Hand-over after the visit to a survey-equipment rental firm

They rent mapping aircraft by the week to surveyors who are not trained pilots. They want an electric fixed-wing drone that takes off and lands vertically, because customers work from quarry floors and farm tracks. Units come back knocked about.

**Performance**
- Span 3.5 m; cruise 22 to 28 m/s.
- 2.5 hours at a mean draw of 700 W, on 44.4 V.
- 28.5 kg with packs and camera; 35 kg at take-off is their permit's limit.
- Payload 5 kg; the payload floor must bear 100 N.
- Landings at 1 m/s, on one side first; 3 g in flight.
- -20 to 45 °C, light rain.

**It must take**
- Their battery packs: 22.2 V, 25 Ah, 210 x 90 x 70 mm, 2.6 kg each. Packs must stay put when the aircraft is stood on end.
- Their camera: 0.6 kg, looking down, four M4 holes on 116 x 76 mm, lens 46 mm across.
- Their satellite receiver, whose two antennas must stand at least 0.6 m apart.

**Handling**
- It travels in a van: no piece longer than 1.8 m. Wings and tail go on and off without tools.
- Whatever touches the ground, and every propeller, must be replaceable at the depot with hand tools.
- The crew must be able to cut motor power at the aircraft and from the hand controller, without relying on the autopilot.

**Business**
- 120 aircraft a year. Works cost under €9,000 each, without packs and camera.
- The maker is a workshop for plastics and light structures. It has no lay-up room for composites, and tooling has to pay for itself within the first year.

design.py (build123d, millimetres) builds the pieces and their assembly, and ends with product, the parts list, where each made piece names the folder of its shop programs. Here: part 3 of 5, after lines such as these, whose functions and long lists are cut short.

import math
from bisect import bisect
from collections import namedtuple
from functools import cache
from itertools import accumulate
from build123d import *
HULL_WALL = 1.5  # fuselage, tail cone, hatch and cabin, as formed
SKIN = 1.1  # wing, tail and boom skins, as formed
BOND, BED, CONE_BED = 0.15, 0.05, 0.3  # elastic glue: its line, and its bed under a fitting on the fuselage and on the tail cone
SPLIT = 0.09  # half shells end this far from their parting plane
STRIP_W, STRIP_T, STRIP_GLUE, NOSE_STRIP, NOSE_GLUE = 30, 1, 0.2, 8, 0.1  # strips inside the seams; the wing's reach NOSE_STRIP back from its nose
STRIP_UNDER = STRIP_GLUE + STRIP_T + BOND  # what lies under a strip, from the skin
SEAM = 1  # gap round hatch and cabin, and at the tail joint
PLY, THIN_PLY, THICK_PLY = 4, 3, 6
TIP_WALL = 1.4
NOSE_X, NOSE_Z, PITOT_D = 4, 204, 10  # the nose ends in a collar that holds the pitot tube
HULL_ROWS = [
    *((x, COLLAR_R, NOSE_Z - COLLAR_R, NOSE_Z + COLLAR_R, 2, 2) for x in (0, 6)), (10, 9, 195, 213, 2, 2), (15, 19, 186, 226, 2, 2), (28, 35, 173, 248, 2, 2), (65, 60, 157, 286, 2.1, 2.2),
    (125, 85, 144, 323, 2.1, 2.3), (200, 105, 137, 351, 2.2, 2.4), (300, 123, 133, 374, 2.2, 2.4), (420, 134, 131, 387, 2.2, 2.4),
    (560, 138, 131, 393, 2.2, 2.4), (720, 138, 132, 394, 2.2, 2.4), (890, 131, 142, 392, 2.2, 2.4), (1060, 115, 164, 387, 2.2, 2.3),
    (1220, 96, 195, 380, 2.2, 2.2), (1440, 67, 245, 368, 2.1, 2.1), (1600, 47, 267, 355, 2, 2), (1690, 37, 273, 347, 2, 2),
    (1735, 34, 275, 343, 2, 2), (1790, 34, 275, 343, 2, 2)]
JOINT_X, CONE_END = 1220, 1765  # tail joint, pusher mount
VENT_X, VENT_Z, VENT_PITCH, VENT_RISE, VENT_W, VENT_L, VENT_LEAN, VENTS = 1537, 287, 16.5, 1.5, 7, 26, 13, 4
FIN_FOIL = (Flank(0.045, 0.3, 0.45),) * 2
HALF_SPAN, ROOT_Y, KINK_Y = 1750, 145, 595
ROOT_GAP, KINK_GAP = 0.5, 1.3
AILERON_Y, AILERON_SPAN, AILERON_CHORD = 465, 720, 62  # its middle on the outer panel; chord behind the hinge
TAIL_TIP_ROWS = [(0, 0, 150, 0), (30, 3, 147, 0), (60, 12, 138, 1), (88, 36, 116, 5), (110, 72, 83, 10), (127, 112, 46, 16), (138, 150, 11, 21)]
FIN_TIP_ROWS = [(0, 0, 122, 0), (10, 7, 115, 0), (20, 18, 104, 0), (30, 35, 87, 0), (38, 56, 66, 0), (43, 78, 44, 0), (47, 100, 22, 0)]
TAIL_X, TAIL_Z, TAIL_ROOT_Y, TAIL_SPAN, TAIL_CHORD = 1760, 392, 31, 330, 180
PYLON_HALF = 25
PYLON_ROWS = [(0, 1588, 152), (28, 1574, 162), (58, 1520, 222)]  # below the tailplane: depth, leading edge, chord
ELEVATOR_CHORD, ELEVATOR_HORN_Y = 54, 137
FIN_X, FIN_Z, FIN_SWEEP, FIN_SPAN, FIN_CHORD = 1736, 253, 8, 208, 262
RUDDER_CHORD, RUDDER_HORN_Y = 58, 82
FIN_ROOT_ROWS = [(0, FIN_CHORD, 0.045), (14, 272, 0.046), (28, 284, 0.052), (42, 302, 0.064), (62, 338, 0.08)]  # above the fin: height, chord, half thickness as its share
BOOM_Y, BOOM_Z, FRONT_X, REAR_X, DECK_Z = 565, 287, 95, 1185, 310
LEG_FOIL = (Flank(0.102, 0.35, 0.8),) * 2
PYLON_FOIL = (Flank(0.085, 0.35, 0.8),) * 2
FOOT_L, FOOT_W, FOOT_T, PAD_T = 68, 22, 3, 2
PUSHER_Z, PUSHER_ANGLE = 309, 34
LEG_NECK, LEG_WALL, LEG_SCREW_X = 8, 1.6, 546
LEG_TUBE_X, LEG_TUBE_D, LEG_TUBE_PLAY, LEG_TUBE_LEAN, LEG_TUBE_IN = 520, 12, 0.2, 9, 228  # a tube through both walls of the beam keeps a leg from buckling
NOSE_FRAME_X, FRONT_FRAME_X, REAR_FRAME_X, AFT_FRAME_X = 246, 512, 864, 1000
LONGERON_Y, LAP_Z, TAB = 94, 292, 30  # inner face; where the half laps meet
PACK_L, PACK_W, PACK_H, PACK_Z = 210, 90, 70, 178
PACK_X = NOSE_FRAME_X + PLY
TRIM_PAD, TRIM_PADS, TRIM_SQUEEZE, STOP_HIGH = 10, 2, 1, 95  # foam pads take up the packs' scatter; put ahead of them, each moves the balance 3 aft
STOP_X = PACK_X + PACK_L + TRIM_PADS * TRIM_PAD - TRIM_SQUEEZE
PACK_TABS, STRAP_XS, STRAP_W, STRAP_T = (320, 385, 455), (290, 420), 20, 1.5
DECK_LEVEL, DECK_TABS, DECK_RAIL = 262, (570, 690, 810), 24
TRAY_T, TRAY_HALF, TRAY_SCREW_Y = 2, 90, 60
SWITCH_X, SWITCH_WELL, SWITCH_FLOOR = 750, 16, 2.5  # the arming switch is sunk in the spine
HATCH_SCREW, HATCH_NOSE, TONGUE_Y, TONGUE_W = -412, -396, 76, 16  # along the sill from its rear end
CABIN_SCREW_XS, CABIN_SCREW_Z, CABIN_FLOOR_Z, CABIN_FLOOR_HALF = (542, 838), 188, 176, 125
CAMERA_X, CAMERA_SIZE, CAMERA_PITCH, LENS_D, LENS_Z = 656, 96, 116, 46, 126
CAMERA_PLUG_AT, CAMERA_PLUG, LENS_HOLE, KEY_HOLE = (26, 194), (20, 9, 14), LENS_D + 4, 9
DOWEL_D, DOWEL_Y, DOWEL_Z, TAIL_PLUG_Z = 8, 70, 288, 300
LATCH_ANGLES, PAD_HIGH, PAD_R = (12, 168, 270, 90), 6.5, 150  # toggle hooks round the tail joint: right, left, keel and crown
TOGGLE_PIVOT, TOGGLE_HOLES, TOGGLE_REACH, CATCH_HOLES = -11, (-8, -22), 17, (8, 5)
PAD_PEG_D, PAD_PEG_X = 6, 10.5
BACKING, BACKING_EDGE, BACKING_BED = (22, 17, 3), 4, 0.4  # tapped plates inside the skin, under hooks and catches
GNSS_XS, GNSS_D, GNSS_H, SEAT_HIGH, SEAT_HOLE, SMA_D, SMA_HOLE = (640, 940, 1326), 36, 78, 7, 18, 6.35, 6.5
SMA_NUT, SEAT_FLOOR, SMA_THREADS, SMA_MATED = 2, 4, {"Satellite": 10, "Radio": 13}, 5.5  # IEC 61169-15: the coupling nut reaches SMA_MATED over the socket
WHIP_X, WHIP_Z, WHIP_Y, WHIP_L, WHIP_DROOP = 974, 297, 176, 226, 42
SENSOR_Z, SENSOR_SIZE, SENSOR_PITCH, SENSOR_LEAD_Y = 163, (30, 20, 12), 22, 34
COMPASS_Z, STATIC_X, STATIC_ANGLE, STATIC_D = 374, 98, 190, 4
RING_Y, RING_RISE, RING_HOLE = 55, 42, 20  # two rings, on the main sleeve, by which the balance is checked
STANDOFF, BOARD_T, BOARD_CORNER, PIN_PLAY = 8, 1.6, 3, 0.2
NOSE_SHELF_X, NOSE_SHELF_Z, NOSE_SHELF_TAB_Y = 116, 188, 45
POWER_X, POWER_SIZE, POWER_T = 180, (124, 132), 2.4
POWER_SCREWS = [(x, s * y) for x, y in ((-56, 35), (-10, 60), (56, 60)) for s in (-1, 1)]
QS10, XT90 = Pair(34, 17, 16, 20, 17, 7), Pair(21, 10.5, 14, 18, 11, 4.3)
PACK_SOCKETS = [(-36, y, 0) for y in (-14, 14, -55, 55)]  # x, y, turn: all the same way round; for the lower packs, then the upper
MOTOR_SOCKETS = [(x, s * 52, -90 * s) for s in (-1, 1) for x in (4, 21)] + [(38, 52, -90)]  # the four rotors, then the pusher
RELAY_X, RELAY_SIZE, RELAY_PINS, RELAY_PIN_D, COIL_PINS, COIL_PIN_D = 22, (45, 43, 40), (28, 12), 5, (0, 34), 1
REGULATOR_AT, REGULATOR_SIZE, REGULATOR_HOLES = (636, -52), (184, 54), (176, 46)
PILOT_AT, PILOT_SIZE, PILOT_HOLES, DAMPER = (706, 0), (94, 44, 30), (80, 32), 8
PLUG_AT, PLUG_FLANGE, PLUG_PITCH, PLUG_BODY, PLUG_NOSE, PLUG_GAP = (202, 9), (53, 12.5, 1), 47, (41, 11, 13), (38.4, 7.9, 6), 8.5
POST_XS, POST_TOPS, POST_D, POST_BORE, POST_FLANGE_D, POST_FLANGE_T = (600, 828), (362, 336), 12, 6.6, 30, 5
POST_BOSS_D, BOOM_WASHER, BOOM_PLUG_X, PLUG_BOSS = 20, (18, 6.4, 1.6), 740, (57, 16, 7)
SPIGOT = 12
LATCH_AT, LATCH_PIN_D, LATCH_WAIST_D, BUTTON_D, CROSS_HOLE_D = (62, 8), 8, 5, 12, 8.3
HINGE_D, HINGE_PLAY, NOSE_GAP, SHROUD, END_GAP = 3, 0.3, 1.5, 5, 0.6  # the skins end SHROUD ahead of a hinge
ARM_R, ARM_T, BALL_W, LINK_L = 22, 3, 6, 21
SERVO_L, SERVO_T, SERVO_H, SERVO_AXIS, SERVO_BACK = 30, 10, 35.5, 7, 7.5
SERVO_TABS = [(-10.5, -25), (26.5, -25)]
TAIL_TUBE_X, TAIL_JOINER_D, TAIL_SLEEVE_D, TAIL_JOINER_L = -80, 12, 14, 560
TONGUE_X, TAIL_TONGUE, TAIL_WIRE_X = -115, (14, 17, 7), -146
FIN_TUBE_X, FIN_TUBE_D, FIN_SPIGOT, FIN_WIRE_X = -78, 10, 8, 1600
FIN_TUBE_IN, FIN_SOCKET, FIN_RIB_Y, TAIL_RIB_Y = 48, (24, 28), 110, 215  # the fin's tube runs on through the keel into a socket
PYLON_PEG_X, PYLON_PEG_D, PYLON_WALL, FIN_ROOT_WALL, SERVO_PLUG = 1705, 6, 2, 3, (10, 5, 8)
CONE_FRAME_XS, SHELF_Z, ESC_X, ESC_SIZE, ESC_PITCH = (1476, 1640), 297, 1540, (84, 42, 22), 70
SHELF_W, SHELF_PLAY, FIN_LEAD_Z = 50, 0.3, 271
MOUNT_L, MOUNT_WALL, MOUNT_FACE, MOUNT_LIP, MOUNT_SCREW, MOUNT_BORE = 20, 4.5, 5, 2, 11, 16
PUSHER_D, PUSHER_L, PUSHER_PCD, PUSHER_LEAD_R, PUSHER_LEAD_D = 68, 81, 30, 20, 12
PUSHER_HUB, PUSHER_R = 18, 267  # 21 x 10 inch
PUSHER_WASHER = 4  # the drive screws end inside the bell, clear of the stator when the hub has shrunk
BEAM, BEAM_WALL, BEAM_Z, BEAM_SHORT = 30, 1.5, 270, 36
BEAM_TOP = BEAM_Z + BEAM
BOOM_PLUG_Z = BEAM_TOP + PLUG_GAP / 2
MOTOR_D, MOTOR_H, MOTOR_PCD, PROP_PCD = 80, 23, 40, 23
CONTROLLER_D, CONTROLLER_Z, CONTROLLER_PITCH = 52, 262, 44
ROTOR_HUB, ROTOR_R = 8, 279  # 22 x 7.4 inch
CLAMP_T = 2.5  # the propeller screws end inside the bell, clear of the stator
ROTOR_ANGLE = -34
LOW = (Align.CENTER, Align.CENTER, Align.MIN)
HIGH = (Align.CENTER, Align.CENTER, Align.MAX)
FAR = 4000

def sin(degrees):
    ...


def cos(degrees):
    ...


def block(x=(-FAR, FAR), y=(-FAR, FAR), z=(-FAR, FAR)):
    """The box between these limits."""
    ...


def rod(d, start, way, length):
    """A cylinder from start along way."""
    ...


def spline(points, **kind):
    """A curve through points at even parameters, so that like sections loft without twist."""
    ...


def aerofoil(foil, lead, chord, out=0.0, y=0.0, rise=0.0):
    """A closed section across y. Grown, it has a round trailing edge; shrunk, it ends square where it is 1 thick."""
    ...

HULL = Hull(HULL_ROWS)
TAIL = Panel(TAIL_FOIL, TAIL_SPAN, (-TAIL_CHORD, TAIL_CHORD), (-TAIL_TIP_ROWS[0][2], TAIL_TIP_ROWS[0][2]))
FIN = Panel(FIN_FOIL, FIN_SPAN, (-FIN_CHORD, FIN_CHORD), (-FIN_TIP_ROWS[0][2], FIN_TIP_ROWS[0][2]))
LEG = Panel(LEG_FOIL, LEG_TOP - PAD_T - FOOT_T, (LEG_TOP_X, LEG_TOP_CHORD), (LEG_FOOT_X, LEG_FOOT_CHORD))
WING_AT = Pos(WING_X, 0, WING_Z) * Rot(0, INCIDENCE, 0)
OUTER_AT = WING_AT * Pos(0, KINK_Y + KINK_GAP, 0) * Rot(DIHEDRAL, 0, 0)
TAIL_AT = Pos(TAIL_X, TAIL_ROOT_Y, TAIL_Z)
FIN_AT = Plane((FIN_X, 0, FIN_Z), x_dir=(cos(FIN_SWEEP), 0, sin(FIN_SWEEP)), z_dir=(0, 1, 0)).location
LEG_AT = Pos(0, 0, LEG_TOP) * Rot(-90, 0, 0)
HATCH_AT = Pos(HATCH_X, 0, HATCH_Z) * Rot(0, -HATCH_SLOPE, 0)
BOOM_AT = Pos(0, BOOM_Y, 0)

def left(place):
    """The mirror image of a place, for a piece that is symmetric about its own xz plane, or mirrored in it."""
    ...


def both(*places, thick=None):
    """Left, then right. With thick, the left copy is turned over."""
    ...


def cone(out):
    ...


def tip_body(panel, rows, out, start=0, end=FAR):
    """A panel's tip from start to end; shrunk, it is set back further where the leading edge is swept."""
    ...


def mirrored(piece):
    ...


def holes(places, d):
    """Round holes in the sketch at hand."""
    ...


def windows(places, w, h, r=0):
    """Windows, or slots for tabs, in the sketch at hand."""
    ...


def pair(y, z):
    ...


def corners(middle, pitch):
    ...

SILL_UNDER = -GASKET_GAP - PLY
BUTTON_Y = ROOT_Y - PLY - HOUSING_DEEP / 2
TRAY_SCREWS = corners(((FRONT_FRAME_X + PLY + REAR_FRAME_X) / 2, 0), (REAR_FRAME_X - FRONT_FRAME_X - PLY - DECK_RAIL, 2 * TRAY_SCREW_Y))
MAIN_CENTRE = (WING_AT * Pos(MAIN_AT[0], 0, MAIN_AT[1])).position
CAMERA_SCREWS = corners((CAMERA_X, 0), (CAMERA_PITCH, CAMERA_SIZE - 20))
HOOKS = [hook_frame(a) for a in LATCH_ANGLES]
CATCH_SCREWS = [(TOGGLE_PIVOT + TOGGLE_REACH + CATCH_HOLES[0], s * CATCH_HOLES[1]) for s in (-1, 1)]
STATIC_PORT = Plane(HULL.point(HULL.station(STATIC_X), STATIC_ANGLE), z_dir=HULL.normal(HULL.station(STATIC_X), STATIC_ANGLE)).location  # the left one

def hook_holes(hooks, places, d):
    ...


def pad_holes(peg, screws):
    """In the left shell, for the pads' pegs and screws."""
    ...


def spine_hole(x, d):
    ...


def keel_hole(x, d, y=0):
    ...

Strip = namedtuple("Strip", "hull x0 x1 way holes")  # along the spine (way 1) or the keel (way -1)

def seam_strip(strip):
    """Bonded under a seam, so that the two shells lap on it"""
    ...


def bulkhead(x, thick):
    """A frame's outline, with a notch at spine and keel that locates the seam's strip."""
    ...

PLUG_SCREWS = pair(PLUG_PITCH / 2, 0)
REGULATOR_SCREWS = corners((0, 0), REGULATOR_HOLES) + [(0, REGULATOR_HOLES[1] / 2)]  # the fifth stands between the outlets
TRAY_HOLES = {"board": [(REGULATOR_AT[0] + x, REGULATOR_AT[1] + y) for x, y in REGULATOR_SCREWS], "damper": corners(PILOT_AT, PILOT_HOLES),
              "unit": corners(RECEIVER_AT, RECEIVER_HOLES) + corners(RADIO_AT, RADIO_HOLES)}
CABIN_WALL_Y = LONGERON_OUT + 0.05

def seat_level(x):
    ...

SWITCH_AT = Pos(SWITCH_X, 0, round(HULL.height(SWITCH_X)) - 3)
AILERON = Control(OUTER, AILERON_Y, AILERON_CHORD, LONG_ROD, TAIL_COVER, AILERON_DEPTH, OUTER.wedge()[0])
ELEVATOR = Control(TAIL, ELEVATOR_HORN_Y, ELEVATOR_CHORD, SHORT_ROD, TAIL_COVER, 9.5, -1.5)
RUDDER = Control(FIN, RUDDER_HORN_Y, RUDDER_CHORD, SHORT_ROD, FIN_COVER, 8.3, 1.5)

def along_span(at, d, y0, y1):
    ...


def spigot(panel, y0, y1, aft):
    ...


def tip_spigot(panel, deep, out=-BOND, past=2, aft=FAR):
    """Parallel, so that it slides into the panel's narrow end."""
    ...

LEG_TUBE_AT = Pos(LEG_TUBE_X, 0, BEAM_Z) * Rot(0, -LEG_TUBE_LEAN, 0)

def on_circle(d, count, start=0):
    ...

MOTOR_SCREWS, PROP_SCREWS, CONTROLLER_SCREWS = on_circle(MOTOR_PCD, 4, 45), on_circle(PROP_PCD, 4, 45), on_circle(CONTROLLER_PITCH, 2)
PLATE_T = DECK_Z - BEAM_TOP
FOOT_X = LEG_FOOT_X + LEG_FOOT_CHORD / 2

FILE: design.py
def make_leg():
    bore = lambda d, deep: rod(d, (0, 0, -deep), (0, 0, 1), deep + 5).moved(LEG_TUBE_AT)
    with BuildPart() as leg:
        add(Solid.make_loft([aerofoil(LEG_FOIL, *LEG.at(max(y, 0)), 1, y) for y in (-LEG_NECK, 0, LEG.span)], ruled=True).moved(LEG_AT))
        with BuildSketch(Plane.XY.offset(PAD_T)):
            with Locations((FOOT_X, 0)):
                SlotOverall(FOOT_L, FOOT_W)
        extrude(amount=FOOT_T)
        add(LEG.solid(1 - LEG_WALL, 8, LEG.span + FOOT_T + 1).moved(LEG_AT) - bore(LEG_TUBE_D + 2 * LEG_WALL + 1, LEG_TUBE_IN + 3), mode=Mode.SUBTRACT)
        add([bore(LEG_TUBE_D + LEG_TUBE_PLAY, LEG_TUBE_IN + BOND), bore(5, LEG_TUBE_IN + 4)], mode=Mode.SUBTRACT)  # the smaller lets the powder out
        with Locations((LEG_SCREW_X, 0, BEAM_Z)):
            Hole(3, 11)  # for a heat-set insert M5
        with Locations((LEG_SCREW_X + 14, 0, BEAM_Z)):
            Hole(2, 22)  # lets the powder out
    return leg.part


def make_foot_pad():
    with BuildPart() as pad:
        with BuildSketch():
            SlotOverall(FOOT_L, FOOT_W)
        extrude(amount=PAD_T)
    return pad.part


# ---------------------------------------------------------------- tail

MOUNT_AT = Plane((CONE_END, 0, PUSHER_Z), x_dir=(0, 0, 1), z_dir=(1, 0, 0)).location
MOUNT_R, MOUNT_LIP_R = HULL_ROWS[-1][1] - BOND, HULL_ROWS[-1][1] + HULL_WALL
MOUNT_ANGLES = (45, 135, 225, 315)


def vents():
    with BuildSketch() as slots:
        with Locations(*[(VENT_X + k * VENT_PITCH, VENT_Z + k * VENT_RISE) for k in range(VENTS)]):
            SlotOverall(VENT_L, VENT_W, rotation=90 - VENT_LEAN)
    return slots.sketch


CONE_SPINE_HOLES = [spine_hole(GNSS_XS[2], SEAT_HOLE), spine_hole(TAIL_X + TAIL_WIRE_X, 12), spine_hole(PYLON_PEG_X, PYLON_PEG_D)]
CONE_KEEL_HOLES = [keel_hole(FIN_WIRE_X, 12), ((FIN_AT * Pos(FIN_TUBE_X, -20, 0)).position, -Plane(FIN_AT).y_dir, FIN_TUBE_D + 0.5, 18)]
CONE_SPINE_STRIP = Strip(cone, JOINT_X + SEAM, CONE_END - MOUNT_L - 5, 1, CONE_SPINE_HOLES + hook_holes(HOOKS[3:], CATCH_SCREWS, 3.4))
CONE_KEEL_STRIP = CONE_SPINE_STRIP._replace(way=-1, holes=CONE_KEEL_HOLES + hook_holes(HOOKS[2:3], CATCH_SCREWS, 3.4))


def cone_holes():
    """Holes through the left shell: for the rear antenna, the servos' leads, pylon, fin, catches and the pusher mount's screws."""
    out = [Vector(0, -sin(a), cos(a)) for a in MOUNT_ANGLES[:2]]
    return [*CONE_SPINE_HOLES, *CONE_KEEL_HOLES, *pad_holes(PAD_PEG_X, CATCH_SCREWS),
            *((Vector(CONE_END - MOUNT_SCREW, 0, PUSHER_Z) + way * (MOUNT_R + 3), -way, 3.4, 7) for way in out)]


@cache
def make_left_tail_cone_shell():
    with BuildPart() as shell:
        add(cone(HULL_WALL) & block(x=(JOINT_X + SEAM / 2, CONE_END - BOND), y=(-FAR, -SPLIT)))
        add(cone(0), mode=Mode.SUBTRACT)
        extrude(Plane.XZ * vents(), amount=100, mode=Mode.SUBTRACT)
        add([rod(d, start, way, deep) for start, way, d, deep in cone_holes()], mode=Mode.SUBTRACT)
    return shell.part


def make_right_tail_cone_shell():
    return mirrored(make_left_tail_cone_shell())


def make_cone_spine_strip():
    return seam_strip(CONE_SPINE_STRIP)


def make_cone_keel_strip():
    return seam_strip(CONE_KEEL_STRIP)


def make_fin_socket():
    """On the keel, against the rear cone frame; it holds the fin's tube"""
    x0 = CONE_FRAME_XS[1] + PLY
    with BuildPart() as socket:
        add(cone(-STRIP_UNDER) & block((x0, x0 + FIN_SOCKET[0]), (-FIN_SOCKET[1] / 2, FIN_SOCKET[1] / 2), (0, SHELF_Z - THIN_PLY - 2)))
        add(along_span((FIN_TUBE_X, 0), FIN_TUBE_D + 2 * BOND, -FIN_TUBE_IN - 10, 0).moved(FIN_AT), mode=Mode.SUBTRACT)
    return socket.part


def make_front_cone_frame():
    with BuildPart() as frame:
        with BuildSketch():
            add(bulkhead(CONE_FRAME_XS[0], PLY))
            windows([(0, SHELF_Z + 30)], 76, 48, 16)
            windows([(0, SHELF_Z - THIN_PLY / 2)], TAB + SHELF_PLAY, THIN_PLY + SHELF_PLAY)
            holes([(0, FIN_LEAD_Z)], 12)  # the rudder servo's lead passes here
        extrude(amount=PLY)
    return frame.part


def make_rear_cone_frame():
    with BuildPart() as frame:
        with BuildSketch():
            add(bulkhead(CONE_FRAME_XS[1], PLY))
            windows([(0, SHELF_Z + 15)], ESC_SIZE[1] + 2, 46, 3)
            windows([(0, SHELF_Z - THIN_PLY / 2)], SHELF_W + SHELF_PLAY, THIN_PLY + SHELF_PLAY)
        extrude(amount=PLY)
    return frame.part


def make_controller_shelf():
    """A drawer that runs in the two cone frames; the pusher mount shuts it in"""
    x0, x1 = CONE_FRAME_XS[0] + PLY, CONE_END + MOUNT_LIP - MOUNT_FACE - SHELF_PLAY
    half = [(x0 - PLY - 5, TAB / 2 - 3), (x0 - PLY - 1, TAB / 2), (x0, TAB / 2), (x0, SHELF_W / 2 - 3), (x0 + 8, SHELF_W / 2), (x1 - 60, SHELF_W / 2),
            (x1, SHELF_W / 2 - 3), (x1, 16), (x1 - 12, 16)]
    with BuildPart() as shelf:
        with BuildSketch():
            Polygon(*[(x, -y) for x, y in half], *half[::-1], align=None)
            holes(corners((ESC_X, 0), (ESC_PITCH, 0)), 3.4)
            windows([(ESC_X, 0)], 46, 24, 8)
            windows([(x1 - 90, 0)], 120, 26, 12)
        extrude(amount=THIN_PLY)
    return shelf.part


PUSHER_SCREWS = on_circle(PUSHER_PCD, 4, 45)


def make_pusher_mount():
    with BuildPart() as mount:
        Cylinder(MOUNT_R, MOUNT_L, align=HIGH)
        chamfer(mount.edges().sort_by(Axis.Z)[0], 1)
        Cylinder(MOUNT_LIP_R, MOUNT_LIP, align=LOW)
        with Locations((0, 0, MOUNT_LIP - MOUNT_FACE)):
            Cylinder(MOUNT_R - MOUNT_WALL, MOUNT_L, align=HIGH, mode=Mode.SUBTRACT)
        Hole(MOUNT_BORE / 2)
        for places, d in ((PUSHER_SCREWS, 4.5), ([(PUSHER_LEAD_R, 0)], PUSHER_LEAD_D)):
            with Locations(*places):
                Hole(d / 2)
        add([rod(3, (0, 0, -MOUNT_SCREW), (cos(a), sin(a), 0), 50) for a in MOUNT_ANGLES], mode=Mode.SUBTRACT)
    return mount.part


TONGUE_SCREW_Y, TONGUE_SEAT = 16, 7.5
PYLON_AT = Pos(TAIL_X, 0, TAIL_Z)


def make_pylon():
    """On the tail cone's back; its head is the tailplane's middle."""
    upright = Pos(-TAIL_X, 0, 0) * Rot(-90, 0, 0)
    neck = lambda out, rows: Solid.make_loft([aerofoil(PYLON_FOIL, lead, chord, out, deep) for deep, lead, chord in rows]).moved(upright)
    head = lambda out, half: Solid.make_loft([TAIL.section(0, out).moved(Pos(0, y, 0)) for y in (-half, half)], ruled=True)
    with BuildPart() as pylon:
        add(head(SKIN, PYLON_HALF))
        add(neck(1, PYLON_ROWS))
        add(cone(HULL_WALL + 2 * SPLIT).moved(PYLON_AT.inverse()), mode=Mode.SUBTRACT)
        hollow = head(SKIN - PYLON_WALL, PYLON_HALF - 3).fuse(neck(1 - PYLON_WALL, PYLON_ROWS))  # ahead of the joiner, but for a bar round the tongues
        add(hollow.cut(block(x=(TAIL_TUBE_X - TAIL_JOINER_D, FAR)), block(x=(TONGUE_X - 10, TONGUE_X + 10), z=(-8, FAR))), mode=Mode.SUBTRACT)
        with Locations((PYLON_PEG_X - TAIL_X, 0, HULL.height(PYLON_PEG_X) - 1 - TAIL_Z)):  # a peg locates it on the cone
            Cylinder(PYLON_PEG_D / 2 - 0.1, 6, align=LOW)
        with BuildSketch(Plane.XZ):
            with Locations((TAIL_WIRE_X, 0)):  # for the servos' plugs
                SlotOverall(34, 13)
            with Locations((TAIL_TUBE_X, 0)):
                Circle(TAIL_JOINER_D / 2 + BOND)
            with Locations((TONGUE_X, -0.2)):  # the screw draws the tongue up against the slot's roof
                Rectangle(TAIL_TONGUE[0] + 0.5, TAIL_TONGUE[2] + 0.5)
            with Locations((-55, 0)):
                SlotOverall(24, 6)
        extrude(amount=PYLON_HALF, both=True, mode=Mode.SUBTRACT)
        with Locations(*[(TONGUE_X, s * TONGUE_SCREW_Y, TONGUE_SEAT + 10) for s in (-1, 1)]):
            CounterBoreHole(1.7, 3.25, 10, 16)
    return pylon.part


def panel_bores(control, tube_x, tube_d, y0, y1):
    """The seats of a panel's tube and hinge rod."""
    return [along_span((tube_x, 0), tube_d + 2 * BOND, y0, y1), along_span((-control.chord, 0), HINGE_D + 0.1, -6.5, control.panel.span + 6.5)]


def tail_rib(panel, y, tube_x, tube_d):
    """From the nose to the tube, which it holds in a fork"""
    with BuildPart() as rib:
        with BuildSketch():
            add(panel.rib(y))
            windows([(tube_x + 100 - tube_d / 4, 0)], 200, 100)
            holes([(tube_x, 0)], tube_d + 2 * BOND)
        extrude(amount=THIN_PLY)
    return rib.part


def make_tailplane_rib():
    return tail_rib(TAIL, TAIL_RIB_Y, TAIL_TUBE_X, TAIL_SLEEVE_D)


def make_fin_rib():
    return tail_rib(FIN, FIN_RIB_Y, FIN_TUBE_X, FIN_TUBE_D)


TAIL_RIB_T = TAIL_ROOT_Y - PYLON_HALF - 0.2


@cache
def make_right_tailplane_root():
    with BuildPart() as root:
        add(Solid.make_loft([TAIL.section(0, SKIN).moved(Pos(0, y, 0)) for y in (-TAIL_RIB_T, -BOND)], ruled=True))
        add(spigot(TAIL, -2, SPIGOT, ELEVATOR.spar_front - ELEVATOR_CHORD - BOND))
        with Locations((TONGUE_X, -TAIL_RIB_T, 0)):
            Box(*TAIL_TONGUE, align=(Align.CENTER, Align.MAX, Align.CENTER))
        with Locations((TONGUE_X, TONGUE_SCREW_Y - TAIL_ROOT_Y, 0)):
            Hole(2)  # for a heat-set insert M3
        add(panel_bores(ELEVATOR, TAIL_TUBE_X, TAIL_SLEEVE_D, -10, 20), mode=Mode.SUBTRACT)
        with BuildSketch(Plane.XZ):
            with Locations((TAIL_WIRE_X, 0)):  # the seat of the servo's socket
                RectangleRounded(SERVO_PLUG[0] + 2 * BOND, SERVO_PLUG[1] + 2 * BOND, 1)
        extrude(amount=SPIGOT + 1, both=True, mode=Mode.SUBTRACT)
    return root.part


def make_left_tailplane_root():
    return mirrored(make_right_tailplane_root())


@cache
def make_right_tailplane_tip():
    end = TAIL_SPAN
    with BuildPart() as tip:
        add(tip_body(TAIL, TAIL_TIP_ROWS, SKIN))
        add(tip_spigot(TAIL, SPIGOT, aft=ELEVATOR.spar_front - ELEVATOR_CHORD - BOND))
        add(tip_body(TAIL, TAIL_TIP_ROWS, SKIN - TIP_WALL, 9, TAIL_TIP_ROWS[-3][0]), mode=Mode.SUBTRACT)
        add(panel_bores(ELEVATOR, TAIL_TUBE_X, TAIL_SLEEVE_D, end - SPIGOT - 1, end + 5), mode=Mode.SUBTRACT)
        with BuildSketch(Plane.XZ.offset(-end)):
            with Locations((-115, 0)):
                SlotOverall(42, 11)
        extrude(amount=SPIGOT + 1, both=True, mode=Mode.SUBTRACT)
    return tip.part


def make_left_tailplane_tip():
    return mirrored(make_right_tailplane_tip())


def tube_gap(y0, y1):
    """The fin's tube is nearly as thick as the spigots, and parts them."""
    return block(x=(FIN_TUBE_X - 0.35 * FIN_TUBE_D, FIN_TUBE_X + 0.35 * FIN_TUBE_D), y=(y0, y1))


def make_fin_root():
    """Flares from the fin into the tail cone."""
    flared = lambda high: (FIN_FOIL[0]._replace(height=high),) * 2
    flare = lambda wall: Solid.make_loft([aerofoil(flared(high - wall / chord), 2 * wall - chord, chord - 10 * wall, SKIN, -BOND - y) for y, chord, high in FIN_ROOT_ROWS])
    with BuildPart() as root:
        add(flare(0))
        add(flare(FIN_ROOT_WALL) & block(x=(-FAR, FIN_TUBE_X - 2 * FIN_TUBE_D), y=(-FAR, -FIN_ROOT_WALL)), mode=Mode.SUBTRACT)
        add(spigot(FIN, -2, FIN_SPIGOT, RUDDER.spar_front - RUDDER_CHORD - BOND))
        add(cone(HULL_WALL + 2 * SPLIT).moved(FIN_AT.inverse()), mode=Mode.SUBTRACT)
        add([*panel_bores(RUDDER, FIN_TUBE_X, FIN_TUBE_D, -FIN_TUBE_IN, 20), tube_gap(-BOND, 20)], mode=Mode.SUBTRACT)
        with BuildSketch(Plane.XZ):  # the servo's lead passes here
            with Locations((-168, 0)):
                SlotOverall(128, 11)
        extrude(amount=FIN_SPIGOT + 1, both=True, mode=Mode.SUBTRACT)
    return root.part


SKID_X, SKID_L, SKID_W = 1728, 56, 10
SHOE_SEAT, SHOE_HEAD_D, SKID_SCREWS = 2, 6.4, [(-22, 0), (4, 0)]  # the shoe is twice as thick as its screw heads are sunk
SKID_Z = PAD_T + 2 * SHOE_SEAT


def make_fin_skid():
    end = FIN_SPAN
    with BuildPart() as skid:
        add(tip_body(FIN, FIN_TIP_ROWS, SKIN))
        add(tip_spigot(FIN, FIN_SPIGOT, past=0.6, aft=RUDDER.spar_front - RUDDER_CHORD - BOND))
        inserts = [rod(4, (SKID_X + x, y, SKID_Z - 1), (0, 0, 1), 8) for x, y in SKID_SCREWS]  # for heat-set inserts M3
        add([cut.moved(FIN_AT.inverse()) for cut in (block(z=(-50, SKID_Z)), *inserts)], mode=Mode.SUBTRACT)
        add([*panel_bores(RUDDER, FIN_TUBE_X, FIN_TUBE_D, end - FIN_SPIGOT - 1, end + FIN_SPIGOT + 1), tube_gap(end - 20, end + BOND)], mode=Mode.SUBTRACT)
    return skid.part


def make_skid_shoe():
    """Screwed under the skid from below, so that it can be changed"""
    with BuildPart() as shoe:
        for z, d in ((0, SHOE_HEAD_D), (SHOE_SEAT, 3.4)):
            with BuildSketch(Plane.XY.offset(z)):
                SlotOverall(SKID_L, SKID_W)
                holes(SKID_SCREWS, d)
            extrude(amount=SHOE_SEAT)
    return shoe.part


def make_skid_pad():
    with BuildPart() as pad:
        with BuildSketch():
            SlotOverall(SKID_L, SKID_W)
            holes(SKID_SCREWS, SHOE_HEAD_D)  # the shoe's screws pass here
        extrude(amount=PAD_T)
    return pad.part


# ---------------------------------------------------------------- circuit boards

def poles(socket, kind):
    """Where the plus and the minus pin of a socket (x, y, turn) stand on the power board."""
    x, y, turn = socket
    return [(x + s * kind.pitch / 2 * cos(turn), y + s * kind.pitch / 2 * sin(turn)) for s in (1, -1)]


def board(size, screws, thick, *pins):
    """Pins: the places and diameter of what is soldered in as a piece of its own."""
    with BuildPart() as bare:
        with BuildSketch():
            RectangleRounded(*size, BOARD_CORNER)
            holes(screws, 3.2)
            for places, d in pins:
                holes(places, d + PIN_PLAY)
        extrude(amount=thick)
    return bare.part


def make_power_board():
    sockets = [(poles(socket, kind), kind.pin) for kind, row in ((QS10, PACK_SOCKETS), (XT90, MOTOR_SOCKETS)) for socket in row]
    return board(POWER_SIZE, POWER_SCREWS, POWER_T, *sockets, (corners((RELAY_X, 0), RELAY_PINS), RELAY_PIN_D), (corners((RELAY_X, 0), COIL_PINS), COIL_PIN_D))


def make_regulator_board():
    return board(REGULATOR_SIZE, REGULATOR_SCREWS, BOARD_T)


# ---------------------------------------------------------------- bought parts

HEADS = {("ISO4762", 3): (5.5, 3, 2.5), ("ISO4762", 4): (7, 4, 3), ("ISO4762", 5): (8.5, 5, 4), ("ISO4762", 6): (10, 6, 5),
         ("ISO7380", 3): (5.7, 1.65, 2), ("ISO7380", 4): (7.6, 2.2, 2.5), ("TAPPING", 2.2): (4.2, 1.8, 0)}  # across, high, key


@cache
def make_screw(standard, d, length):
    wide, high, key = HEADS[standard, d]
    tip = (0.1 * d, 0.8 * d) if standard == "TAPPING" else (0.39 * d, 0.12 * d)
    crown = [(wide / 2, 0.9 * high), (0.45 * wide, high)] if standard == "ISO4762" else [(wide / 2, 0.2 * high), (0.4 * wide, 0.7 * high), (0.26 * wide, high)]
    with BuildPart() as screw:
        with BuildSketch(Plane.XZ):
            Polygon((0, -length), (tip[0], -length), (d / 2, tip[1] - length), (d / 2, 0), (wide / 2, 0), *crown, (0, high), align=None)
        revolve()
        with BuildSketch(Plane.XY.offset(high)):
            if key:
                RegularPolygon(key / 2, 6, major_radius=False)
            else:
                Rectangle(0.5 * wide, 0.12 * wide)
                Rectangle(0.12 * wide, 0.5 * wide)
        extrude(amount=-0.55 * high, mode=Mode.SUBTRACT)
    return screw.part


def make_lock_nut(d):
    flats, hexagon, high = {3: (5.5, 2.4, 4), 5: (8, 4.7, 6.2), 8: (13, 6.8, 9.2)}[d]
    with BuildPart() as nut:
        with BuildSketch():
            RegularPolygon(flats / 2, 6, major_radius=False)
        extrude(amount=hexagon)
        Cylinder(0.46 * flats, high, align=LOW)
        Hole(d / 2)
    return nut.part


def make_tube(outer, inner, length, z=0):
    """Tubes, sleeves, inserts and washers, from z along their axis."""
    with BuildPart() as tube:
        with BuildSketch(Plane.XY.offset(z)):
            Circle(outer / 2)
            if inner:
                Circle(inner / 2, mode=Mode.SUBTRACT)
        extrude(amount=length)
    return tube.part


def make_dowel():
    with BuildPart() as dowel:
        Cylinder(DOWEL_D / 2, 20, align=LOW)
        chamfer(dowel.edges().filter_by(GeomType.CIRCLE), 0.8)
    return dowel.part


def make_flanged_nut(d, barrel, deep, flange, thick):
    """Blind nuts and rivet nuts: the flange lies on z = 0, the barrel points down."""
    with BuildPart() as nut:
        Cylinder(flange / 2, thick, align=LOW)
        Cylinder(barrel / 2, deep, align=HIGH)
        Hole(d / 2)
    return nut.part


def make_eye_bolt():
    with BuildPart() as eye:
        Cylinder(2.5, 8, align=HIGH)
        Cone(6, 4, 4, align=LOW)
        with Locations((0, 0, 10.5)):
            Torus(7, 2, rotation=(90, 90, 0))
    return eye.part


def make_nut(d, flats, high):
    """Plain nuts and pillars."""
    with BuildPart() as nut:
        with BuildSketch():
            RegularPolygon(flats / 2, 6, major_radius=False)
            Circle(d / 2, mode=Mode.SUBTRACT)
        extrude(amount=high)
    return nut.part

def make_damper():
    with BuildPart() as damper:
        Cylinder(4, DAMPER, align=LOW)
        Cylinder(1.5, 4.5, align=LOW, mode=Mode.SUBTRACT)
        with Locations((0, 0, DAMPER)):
            Cylinder(1.5, 5, align=LOW)
    return damper.part


def make_unit(size, pitch, fins=0):
    """An electronic unit in its case, with tapped holes M3 underneath."""
    with BuildPart() as unit:
        with BuildSketch():
            RectangleRounded(*size[:2], 3)
        extrude(amount=size[2])
        chamfer(unit.edges().group_by(Axis.Z)[-1], 1)
        with Locations(*corners((0, 0), pitch)):
            Cylinder(1.5, 6, align=LOW, mode=Mode.SUBTRACT)
        if fins:
            with Locations(*[(0, (k - (fins - 1) / 2) * size[1] / (fins + 1), size[2]) for k in range(fins)]):
                Box(size[0], 2.5, 5, align=HIGH, mode=Mode.SUBTRACT)
    return unit.part


def make_autopilot():
    with BuildPart() as pilot:
        add(make_unit((*PILOT_SIZE[:2], 15), PILOT_HOLES))
        with BuildSketch(Plane.XY.offset(15)):  # the inertial sensors' housing
            RectangleRounded(38, 38, 4)
        extrude(amount=PILOT_SIZE[2] - 15)
    return pilot.part


CAMERA_SOCKET = Plane((CAMERA_X + CAMERA_SIZE / 2, *CAMERA_PLUG_AT), x_dir=(0, 1, 0), z_dir=(1, 0, 0)).location


def make_camera():
    with BuildPart() as camera:
        with BuildSketch():
            RectangleRounded(CAMERA_PITCH + 16, CAMERA_SIZE, 6)
            holes(corners((0, 0), (CAMERA_PITCH, CAMERA_SIZE - 20)), 4.5)
        extrude(amount=3)
        with BuildSketch():
            RectangleRounded(CAMERA_SIZE, CAMERA_SIZE - 4, 8)
        extrude(amount=56)
        Cylinder(LENS_D / 2, CABIN_FLOOR_Z + PLY - LENS_Z, align=HIGH)
        with Locations((0, 0, LENS_Z - CABIN_FLOOR_Z - PLY)):
            Cone(LENS_D / 2 - 3, LENS_D / 2 - 8, 3, align=LOW, mode=Mode.SUBTRACT)
        socket = Pos(-CAMERA_X, 0, -CABIN_FLOOR_Z - PLY) * CAMERA_SOCKET
        with BuildSketch(Plane(socket)):
            RectangleRounded(*CAMERA_PLUG[:2], CAMERA_PLUG[1] / 5)
        extrude(amount=-CAMERA_PLUG[2], mode=Mode.SUBTRACT)
        add(connector(*CAMERA_PLUG, -1).moved(socket))
    return camera.part


def make_pack():
    with BuildPart() as pack:
        Box(PACK_L, PACK_W, PACK_H, align=(Align.MIN, Align.CENTER, Align.MIN))
        fillet(pack.edges().filter_by(Axis.X), 5)
        with BuildSketch(Plane.XZ):  # the loop that it is lifted by
            with Locations((0, PACK_H - 20)):
                RectangleRounded(16, 32, 6)
                RectangleRounded(13, 29, 4.5, mode=Mode.SUBTRACT)
        extrude(amount=8, both=True)
    return pack.part


def make_strap():
    with BuildPart() as strap:
        with BuildSketch(Plane.YZ):
            with Locations((0, PACK_H - PLY / 2)):
                RectangleRounded(2 * (PACK_W + 0.5 + STRAP_T), 2 * PACK_H + PLY + 2 * STRAP_T, STRAP_T + 0.1)
                Rectangle(2 * PACK_W + 1, 2 * PACK_H + PLY, mode=Mode.SUBTRACT)
        extrude(amount=STRAP_W / 2, both=True)
    return strap.part


def connector(length, wide, deep, half):
    """A keyed pair that mates on z = 0: the socket (half -1) lies below, the plug (half 1) above."""
    with BuildPart() as part:
        with BuildSketch():
            RectangleRounded(length, wide, min(3, wide / 5))
        extrude(amount=half * deep)
        with BuildSketch():
            Trapezoid(length - min(4, wide / 2.5) - 0.1 * half, wide - min(4, wide / 2.5) - 0.1 * half, 75)
        extrude(amount=-6 + 0.2 * half, mode=Mode.ADD if half > 0 else Mode.SUBTRACT)
    return part.part


def make_board_socket(kind):
    with BuildPart() as socket:
        add(connector(kind.length, kind.wide, kind.socket, -1))
        with Locations(*[(x, y, -kind.socket) for x, y in poles((0, 0, 0), kind)]):
            Cylinder(kind.pin / 2, POWER_T + 1.5, align=HIGH)
    return socket.part


def make_lead_plug(kind):
    return connector(kind.length, kind.wide, kind.plug, 1)


def make_plug(half):
    """A D-sub pair that mates about z = 0: the socket (half -1) lies below, and the shell of the plug (half 1) leads its nose in."""
    back, front = half * PLUG_GAP / 2, half * (PLUG_GAP / 2 - PLUG_FLANGE[2])
    with BuildPart() as part:
        with BuildSketch(Plane.XY.offset(back)):
            RectangleRounded(*PLUG_FLANGE[:2], 1)
            holes(PLUG_SCREWS, 2.4)
        extrude(amount=front - back)
        with BuildSketch(Plane.XY.offset(back)):
            RectangleRounded(*PLUG_BODY[:2], 3)
        extrude(amount=half * PLUG_BODY[2])
        for more, mode in ((1.5, Mode.ADD), (0.5, Mode.SUBTRACT)) if half > 0 else ((0, Mode.ADD),):
            with BuildSketch(Plane.XY.offset(front)) as shell:
                Trapezoid(PLUG_NOSE[0] + 1.1 + 1.2 * more, PLUG_NOSE[1] + more, 80)
                fillet(shell.vertices(), 2.5 + more / 2)
            extrude(amount=-half * PLUG_NOSE[2], mode=mode)
        if half < 0:
            chamfer(part.edges().group_by(Axis.Z)[-1], 0.6)
    return part.part


def make_relay():
    with BuildPart() as relay:
        Box(*RELAY_SIZE, align=LOW)
        for pitch, d in ((RELAY_PINS, RELAY_PIN_D), (COIL_PINS, COIL_PIN_D)):
            with Locations(*corners((0, 0), pitch)):
                Cylinder(d / 2, POWER_T + 1.5, align=HIGH)
    return relay.part


def make_static_port():
    """Flush with the skin, whose inside is z = 0."""
    with BuildPart() as port:
        with Locations((0, 0, HULL_WALL)):
            Cylinder(STATIC_D / 2, 12, align=HIGH)
        with Locations((0, 0, -2 * BOND)):
            Cylinder(5, 1, align=HIGH)
        Hole(0.5)
    return port.part


def make_switch():
    with BuildPart() as switch:
        Cylinder(7, 1.5, align=LOW)
        Cylinder(4.5, 3.5, align=LOW)
        Cylinder(6, 20, align=HIGH)
    return switch.part


def make_sma_socket(thread):
    """Its hexagon bears on z = 0, and its thread points up."""
    with BuildPart() as socket:
        with BuildSketch():
            RegularPolygon(4, 6, major_radius=False)
        extrude(amount=-2)
        Cylinder(2, 9, align=HIGH)
        Cylinder(SMA_D / 2, thread, align=LOW)
    return socket.part


def make_gnss_antenna():
    with BuildPart() as antenna:
        Cylinder(GNSS_D / 2 - 1, GNSS_H, align=LOW)
        fillet(antenna.edges().sort_by(Axis.Z)[-1], 3)
        Cylinder(GNSS_D / 2, 22, align=LOW)
        Cylinder(SMA_D / 2, 9, align=LOW, mode=Mode.SUBTRACT)
    return antenna.part


def make_sma_cap():
    with BuildPart() as cap:
        Cylinder(4.5, 10, align=LOW)
        Cylinder(SMA_D / 2, 8.5, align=LOW, mode=Mode.SUBTRACT)
    return cap.part


WHIP_FOOT = LONGERON_Y + SMA_THREADS["Radio"] - SMA_MATED


def make_whip():
    """Its stem stands along z; the whip is folded square to it, along x."""
    stem = WHIP_Y - WHIP_FOOT
    with BuildPart() as whip:
        Cylinder(6, stem, align=LOW)
        with Locations((0, 0, stem)):
            Sphere(7.5)
        with BuildSketch(Plane.XY.offset(stem)):
            Polygon((0, 0), (WHIP_L, 0), (WHIP_L, 2.5), (WHIP_L - 2, 3.5), (WHIP_L - 60, 4), (110, 7), (0, 7), align=None)
        revolve(axis=Axis((0, 0, stem), (1, 0, 0)))
        Cylinder(SMA_D / 2, SMA_MATED, align=LOW, mode=Mode.SUBTRACT)
    return whip.part


PITOT_L = 52


def make_pitot():
    with BuildPart() as pitot:
        with BuildSketch(Plane.XZ):
            Polygon((1, 0), (2.5, 0), (PITOT_D / 2, NOSE_X), (PITOT_D / 2, PITOT_L), (1, PITOT_L), align=None)
        revolve()
    return pitot.part


def make_toggle_hook():
    """Shut; the lever pivots above x = 0 and the bail reaches along x. One piece"""
    with BuildPart() as hook:
        with Locations((-11.5, 0, 0)):
            Box(31, 10, 1, align=LOW)
        with BuildSketch(Plane.XZ):
            Polygon((-31, 12), (-26, 10), (-7, 2), (-3, 0.5), (3, 0.5), (5, 6), (3, 11), (-26, 11), (-31, 13), align=None)
        extrude(amount=6, both=True)
        add(block((-40, 10), (-5, 5), (1, 10)), mode=Mode.SUBTRACT)
        with Locations(*[(x, 0, 13) for x in TOGGLE_HOLES]):
            CounterBoreHole(1.6, 3.2, 12)
        with BuildLine() as bail:
            FilletPolyline(*[(x, y, 4.6) for x, y in ((-5, -5.5), (-5, -8.5), (TOGGLE_REACH + 1, -8.5), (TOGGLE_REACH + 1, 8.5), (-5, 8.5), (-5, 5.5))], radius=2)
        with BuildSketch(Plane((-5, -5.5, 4.6), z_dir=(0, -1, 0))):
            Circle(1)
        sweep(path=bail.line)
    return hook.part


def make_catch():
    with BuildPart() as catch:
        with BuildSketch():
            RectangleRounded(12.5, 18, 1.5, align=(Align.MIN, Align.CENTER))
            holes([(CATCH_HOLES[0], s * CATCH_HOLES[1]) for s in (-1, 1)], 3.2)
        extrude(amount=1)
        with BuildSketch(Plane.XZ):
            Polygon((-1, 0), (0.5, 0), (0.5, 1), (0, 1), (0, 5.8), (1.8, 6.6), (1.4, 7.5), (-1, 6.4), align=None)
        extrude(amount=4.5, both=True)
    return catch.part


def make_servo_case():
    """It lies on its side on the cover; the shaft is y, at half its thickness."""
    with BuildPart() as case:
        add(block((-SERVO_AXIS, SERVO_L - SERVO_AXIS), (-SERVO_BACK - SERVO_H, -SERVO_BACK), (-SERVO_T / 2, SERVO_T / 2)))
        chamfer(case.edges().filter_by(Axis.Y), 0.6)
        with BuildSketch():  # lugs, tapped M3
            with Locations(((SERVO_TABS[0][0] + SERVO_TABS[1][0]) / 2, SERVO_TABS[0][1])):
                SlotCenterToCenter(SERVO_TABS[1][0] - SERVO_TABS[0][0], 6.5)
            holes(SERVO_TABS, 3)
        extrude(amount=SERVO_T / 2, both=True)
        add(rod(6.06, (0, -SERVO_BACK, 0), (0, -1, 0), 8.1), mode=Mode.SUBTRACT)
    return case.part


def make_servo_arm():
    """The output shaft with its clamped arm, which points down."""
    with BuildPart() as arm:
        with BuildSketch(Plane.XZ.offset(BALL_W / 2)):
            Circle(4.8)
            with Locations((0, -ARM_R)):
                Circle(3.5)
            Polygon((-4.8, 0), (-3.5, -ARM_R), (3.5, -ARM_R), (4.8, 0), align=None)
            holes([(0, -ARM_R)], 3)
        extrude(amount=ARM_T)
        add(rod(6, (0, -BALL_W / 2 - ARM_T, 0), (0, -1, 0), SERVO_BACK + 8 - BALL_W / 2 - ARM_T))
    return arm.part


def make_link():
    """A ball link's eye: the ball's bore is y, the tapped shank points down."""
    with BuildPart() as link:
        Cylinder(6, 4.5, rotation=(90, 0, 0))
        Cylinder(2.25, 8, align=HIGH)
        with Locations((0, 0, -7)):
            Cylinder(2.9, LINK_L - 7, align=HIGH)
        with Locations((0, 0, -LINK_L)):
            Cylinder(1.5, 10, align=LOW, mode=Mode.SUBTRACT)
        Sphere(4, mode=Mode.SUBTRACT)
    return link.part


def make_link_ball():
    with BuildPart() as ball:
        Sphere(3.97)
        Box(10, BALL_W, 10, mode=Mode.INTERSECT)
        Cylinder(1.5, 10, rotation=(90, 0, 0), mode=Mode.SUBTRACT)
    return ball.part


# An outrunner: across, to the propeller's seat, base across and thick, stator across and high, bolt circle, bearings' bore, outside and width
Motor = namedtuple("Motor", "d high base_d base_t stator_d stack pcd bore bearing_d bearing_w")
LIFT_MOTOR = Motor(MOTOR_D, MOTOR_H, 60, 4.5, 72, 13, MOTOR_PCD, 12, 24, 6)
PUSHER_MOTOR = Motor(PUSHER_D, PUSHER_L, PUSHER_D, 22, 58, 40, PUSHER_PCD, 10, 19, 7)


def make_motor_stator(m):
    """Base, bearing tube and wound stator."""
    with BuildPart() as stator:
        Cylinder(m.base_d / 2, m.base_t, align=LOW)
        Cylinder(m.bearing_d / 2 + 3, m.high - 4.5, align=LOW)
        with BuildSketch(Plane.XY.offset(m.base_t + 1)):
            Circle(m.stator_d / 2)
            with PolarLocations(m.stator_d / 2, 12, 15):
                Rectangle(m.stator_d / 3, 1.5, mode=Mode.SUBTRACT)
        extrude(amount=m.stack)
        with Locations((0, 0, 2)):
            Cylinder(m.bearing_d / 2, m.high, align=LOW, mode=Mode.SUBTRACT)
        with Locations(*on_circle(m.pcd, 4, 45)):
            Cylinder(2, 6, align=LOW, mode=Mode.SUBTRACT)
    return stator.part


def bearing_levels(m):
    return (2, m.high - 4.5 - m.bearing_w)


def make_motor_bearing(m):
    return make_tube(m.bearing_d, m.bore + 0.06, m.bearing_w)


def make_motor_bell(m):
    """Magnet ring, spokes and shaft."""
    edge = 2 if m is LIFT_MOTOR else 10
    with BuildPart() as bell:
        with Locations((0, 0, m.base_t + 0.5)):
            Cylinder(m.d / 2, m.high - m.base_t - 1.5, align=LOW)
        fillet(bell.edges().sort_by(Axis.Z)[-1], edge)
        Cylinder(m.stator_d / 2 + 0.4, m.high - 1.5 - edge, align=LOW, mode=Mode.SUBTRACT)
        Cylinder(m.stator_d / 2 - edge, m.high - 4, align=LOW, mode=Mode.SUBTRACT)
        with Locations((0, 0, m.high - 4)):
            Cylinder(16, 4, align=LOW)
            with PolarLocations(m.d / 4 + 6 - edge / 5, 6):
                Cylinder(m.d / 8 - 3, 12, mode=Mode.SUBTRACT)  # cooling air
        with Locations((0, 0, 2.5)):
            Cylinder(m.bore / 2, m.high - 3, align=LOW)
        with Locations((0, 0, m.high)):
            Cylinder(*((5, 5) if m is LIFT_MOTOR else (4, 32)), align=LOW)  # a pilot, or the pusher's M8
            with Locations(*PROP_SCREWS):
                Hole(1.5, 4)
    return bell.part


def make_lift_controller():
    """Round, under its motor, with its heat sink in the air; z = 0 is the motor plate's underside."""
    low = CONTROLLER_Z - BEAM_TOP
    with BuildPart() as controller:
        with Locations((0, 0, low)):
            Cylinder(CONTROLLER_D / 2, -low - 8, align=LOW)
            with GridLocations(0, 6, 1, 7):
                Box(32, 3, 4, align=LOW, mode=Mode.SUBTRACT)
        with Locations(*CONTROLLER_SCREWS):
            Cylinder(3.5, 9, align=HIGH)
            Hole(1.7)
        with Locations(*[(x, y, low) for x, y in CONTROLLER_SCREWS]):
            Cylinder(3, -low - 29, align=LOW, mode=Mode.SUBTRACT)
    return controller.part


# Blades: share of the radius, chord, thickness as a share of the chord, twist
ROTOR_BLADE = [(0.04, 24, 0.28, 0), (0.16, 34, 0.16, 12), (0.28, 49, 0.11, 20), (0.4, 50, 0.09, 15), (0.52, 46, 0.08, 12), (0.64, 41, 0.07, 10),
               (0.76, 34, 0.07, 8), (0.87, 27, 0.07, 7), (0.95, 19, 0.08, 6.5), (1, 9, 0.12, 6)]
PUSHER_BLADE = [(0.04, 26, 0.5, 5), (0.16, 33, 0.36, 22), (0.28, 44, 0.22, 27), (0.4, 51, 0.16, 21), (0.52, 50, 0.13, 16), (0.64, 46, 0.11, 13),
                (0.76, 40, 0.1, 11), (0.87, 34, 0.09, 10), (0.95, 27, 0.09, 9), (1, 18, 0.1, 8.5)]


def propeller(rows, radius, hub, hub_d, cone_up):
    """Two blades along x that pull toward +z when they turn anticlockwise about it."""
    sections = []
    for share, chord, thick, twist in rows:
        shape = [Vector(0, chord * (0.5 * cos(a) - 0.06), chord * thick / 2 * sin(a) * (1 + 0.3 * cos(a))) for a in range(0, 360, 30)]
        sections.append(Wire([spline(shape, periodic=True)]).moved(Pos(share * radius, 0, hub / 2 + cone_up * share) * Rot(twist, 0, 0)))
    blade = Solid.make_loft(sections)
    with BuildPart() as prop:
        Cylinder(hub_d / 2, hub, align=LOW, rotation=(0, 0, 90))
        for angle in (0, 180):
            add(blade.rotate(Axis.Z, angle))
    return prop.part


@cache
def make_anticlockwise_propeller():
    with BuildPart() as prop:
        add(propeller(ROTOR_BLADE, ROTOR_R, ROTOR_HUB, 34, 8))
        Hole(5.05)
        with Locations(*PROP_SCREWS):
            Hole(1.6)
    return prop.part


def make_clockwise_propeller():
    return mirrored(make_anticlockwise_propeller())


def make_pusher_propeller():
    with BuildPart() as prop:
        add(propeller(PUSHER_BLADE, PUSHER_R, PUSHER_HUB, 40, 2))
        Hole(4.05)
        with Locations(*PROP_SCREWS):
            Hole(1.6)
    return prop.part


def make_pusher_washer():
    """Four screws through it and the hub drive the propeller, so that it cannot slip and undo its nut."""
    with BuildPart() as washer:
        with BuildSketch():
            Circle(16)
            holes(PROP_SCREWS, 3.4)
            holes([(0, 0)], 8.4)
        extrude(amount=PUSHER_WASHER)
    return washer.part


def make_propeller_clamp():
    with BuildPart() as clamp:
        with BuildSketch():
            Circle(16)
            holes(PROP_SCREWS, 3.4)
            holes([(0, 0)], 10)
        extrude(amount=CLAMP_T)
    return clamp.part


# ---------------------------------------------------------------- where every copy stands

SIDES = ("Left", "Right")
HERE, FLIP, ABOUT, SPANWISE = Location(), Rot(180, 0, 0), Rot(0, 0, 180), Rot(-90, 0, 0)
Surface = namedtuple("Surface", "name at control side")
SURFACES = [Surface(f"{side.lower()} {name}", at, control, way) for name, at, control in (("aileron", OUTER_AT, AILERON), ("elevator", TAIL_AT, ELEVATOR))
            for side, way in zip(SIDES, (-1, 1))] + [Surface("rudder", FIN_AT, RUDDER, 1)]
ROTORS = [f"{side.lower()} {end} rotor" for side in SIDES for end in ("front", "rear")]
CLOCKWISE = (0, 3)  # diagonal rotors turn the same way


def across(x):
    return Plane.YZ.offset(x).location


def upright(y):
    """Left and right plates whose inner faces are y from the middle."""
    return [Plane.XZ.offset(y).location, Plane.XZ.offset(-y - PLY).location]


def facing(point, way, x_dir=None):
    return Plane(point, x_dir=x_dir, z_dir=way).location


def spanwise(frame, at, y=0):
    """A place in a panel, with z along the span."""
    return frame * Pos(at[0], y, at[1]) * SPANWISE


def ribs(frame, stations, thick):
    return both(*(frame * Pos(0, y, 0) * Rot(90, 0, 0) for y in stations), thick=thick)


def spread(places, points, z=0, turn=HERE):
    return [place * Pos(x, y, z) * turn for place in places for x, y in points]


def at_surfaces(places, turn=HERE, which=SURFACES):
    """Places by each control surface; turn makes the left-hand one of a part that isn't symmetric."""
    return [left(s.at * p) * turn if s.side < 0 else s.at * p for s in which for p in places(s.control)]


LATCHES = [WING_AT * Pos(LATCH_AT[0], way * BUTTON_Y, LATCH_AT[1]) * turn for way, turn in ((-1, ABOUT), (1, HERE))]
SEATS = [Pos(x, 0, seat_level(x)) for x in GNSS_XS]
PODS = both(BOOM_AT * Pos(FRONT_X, 0, BEAM_TOP), BOOM_AT * Pos(REAR_X, 0, BEAM_TOP) * ABOUT)
MOTORS = [pod * Pos(0, 0, PLATE_T) for pod in PODS]
BELLS = [Pos(motor.position) * Rot(0, 0, ROTOR_ANGLE) for motor in MOTORS]
MOUNT_SEATS = [MOUNT_AT * Rot(0, 0, a) * Pos(MOUNT_LIP_R, 0, -MOUNT_SCREW) * Rot(0, 90, 0) for a in MOUNT_ANGLES]
PUSHER = MOUNT_AT * Pos(0, 0, MOUNT_LIP)
PUSHER_BELL = PUSHER * Rot(0, 0, 90 - PUSHER_ANGLE)
PUSHER_SEAT = PUSHER_BELL * Pos(0, 0, PUSHER_L + PUSHER_HUB)
TRAY = Pos(0, 0, DECK_LEVEL)
AILERONS = both(OUTER_AT * AILERON.hinge)
AILERON_RIBS = [k * (AILERON_SPAN / 2 - 3) / 2 for k in (-2, -1, 1, 2)]
SENSOR = facing((NOSE_FRAME_X, 0, SENSOR_Z), (-1, 0, 0), (0, 1, 0))
COMPASS = facing((AFT_FRAME_X, 0, COMPASS_Z), (-1, 0, 0), (0, 1, 0))
WING_PLUGS, BOOM_PLUGS = both(spanwise(WING_AT, PLUG_AT, ROOT_Y + ROOT_GAP / 2)), both(BOOM_AT * Pos(BOOM_PLUG_X, 0, BOOM_PLUG_Z))
TAIL_PLUG = facing((JOINT_X, 0, TAIL_PLUG_Z), (1, 0, 0), (0, 1, 0))
# The backs of the flanges: sockets, then plugs, of wings, booms and tail
FLANGES = [pair_at * turn * Pos(0, 0, -PLUG_GAP / 2) for row in (WING_PLUGS, BOOM_PLUGS, [TAIL_PLUG]) for turn in (HERE, FLIP) for pair_at in row]
NOSE_SHELF = Pos(POWER_X, 0, NOSE_SHELF_Z + PLY)
POWER = NOSE_SHELF * Pos(0, 0, STANDOFF)
BATTERY_PLUGS, MOTOR_PLUGS = ([POWER * Pos(x, y, POWER_T + kind.socket) * Rot(0, 0, turn) for x, y, turn in row] for kind, row in ((QS10, PACK_SOCKETS), (XT90, MOTOR_SOCKETS)))
TAILPLANE_PLUGS = both(spanwise(TAIL_AT, (TAIL_WIRE_X, 0), -TAIL_RIB_T) * FLIP)
BACKING_LEVELS = [-PAD_HIGH - HULL_WALL - BACKING[2] - BACKING_BED - (STRIP_T + BOND if angle % 90 == 0 else 0) for angle in LATCH_ANGLES] * 2
BACKING_LEVELS[6] -= BOND  # the keel rises under the lower catch
BOOM_TOPS = [both(BOOM_AT * Pos(x, 0, top)) for x, top in zip(POST_XS, POST_TOPS)]
cabin_screws = lambda y, way: both(*(facing((x, y, CABIN_SCREW_Z), (0, way, 0)) for x in CABIN_SCREW_XS))
SADDLES = [Pos(MAIN_CENTRE + Vector(0, way * RING_Y, 0)) * turn for way, turn in ((-1, ABOUT), (1, HERE))]

AT = {
    # fuselage
    "Longeron": upright(LONGERON_Y),
    "Cabin side": upright(CABIN_WALL_Y),
    "Cabin nut": cabin_screws(LONGERON_Y, -1),
    "Cabin screw": cabin_screws(CABIN_WALL_Y + PLY, 1),
    "Camera nut": spread([HERE], CAMERA_SCREWS, CABIN_FLOOR_Z, FLIP),
    "Camera screw": spread([HERE], CAMERA_SCREWS, CABIN_FLOOR_Z + PLY + 3),
    "Tray nut": spread([TRAY], TRAY_SCREWS, PLY),
    "Tray screw": spread([TRAY], TRAY_SCREWS, -TRAY_T, FLIP),
    "Standoff": spread([TRAY], TRAY_HOLES["board"]),
    "Standoff screw": spread([TRAY], TRAY_HOLES["board"], -TRAY_T, FLIP),
    "Board screw": spread([TRAY], TRAY_HOLES["board"], STANDOFF + BOARD_T),
    "Power board standoff": spread([NOSE_SHELF], POWER_SCREWS),
    "Nose shelf screw": spread([NOSE_SHELF], POWER_SCREWS, -PLY, FLIP),
    "Power board screw": spread([POWER], POWER_SCREWS, POWER_T),
    "Damper": spread([TRAY], TRAY_HOLES["damper"]),
    "Equipment screw": spread([TRAY], TRAY_HOLES["damper"] + TRAY_HOLES["unit"], -TRAY_T, FLIP),
    "Sensor screw": spread([SENSOR, COMPASS], pair(SENSOR_PITCH / 2, 0), -PLY, FLIP),
    "Hatch nut": [HATCH_AT * Pos(HATCH_SCREW, 0, SILL_UNDER) * FLIP],
    "Hatch screw": [HATCH_AT * Pos(HATCH_SCREW, 0, THIN_PLY)],
    "Battery pack": [Pos(PACK_X, way * (PACK_W + 0.5) / 2, PACK_Z + level * PACK_H) for level in (0, 1) for way in (-1, 1)],
    "Battery strap": [Pos(x, 0, PACK_Z) for x in STRAP_XS],
    "Battery socket": BATTERY_PLUGS,
    "Battery plug": BATTERY_PLUGS,
    "Motor socket": MOTOR_PLUGS,
    "Motor plug": MOTOR_PLUGS,
    "Trim pad": [Pos(0, 0, PACK_Z) * across(STOP_X - TRIM_PAD * (k + 1)) for k in range(TRIM_PADS)],
    "Static port": [STATIC_PORT, left(STATIC_PORT)],
    "Arming switch": [SWITCH_AT],
    "Switch nut": [SWITCH_AT * Pos(0, 0, -SWITCH_FLOOR) * FLIP],
    "Satellite antenna socket": [seat * Pos(0, 0, -SEAT_FLOOR) for seat in SEATS],
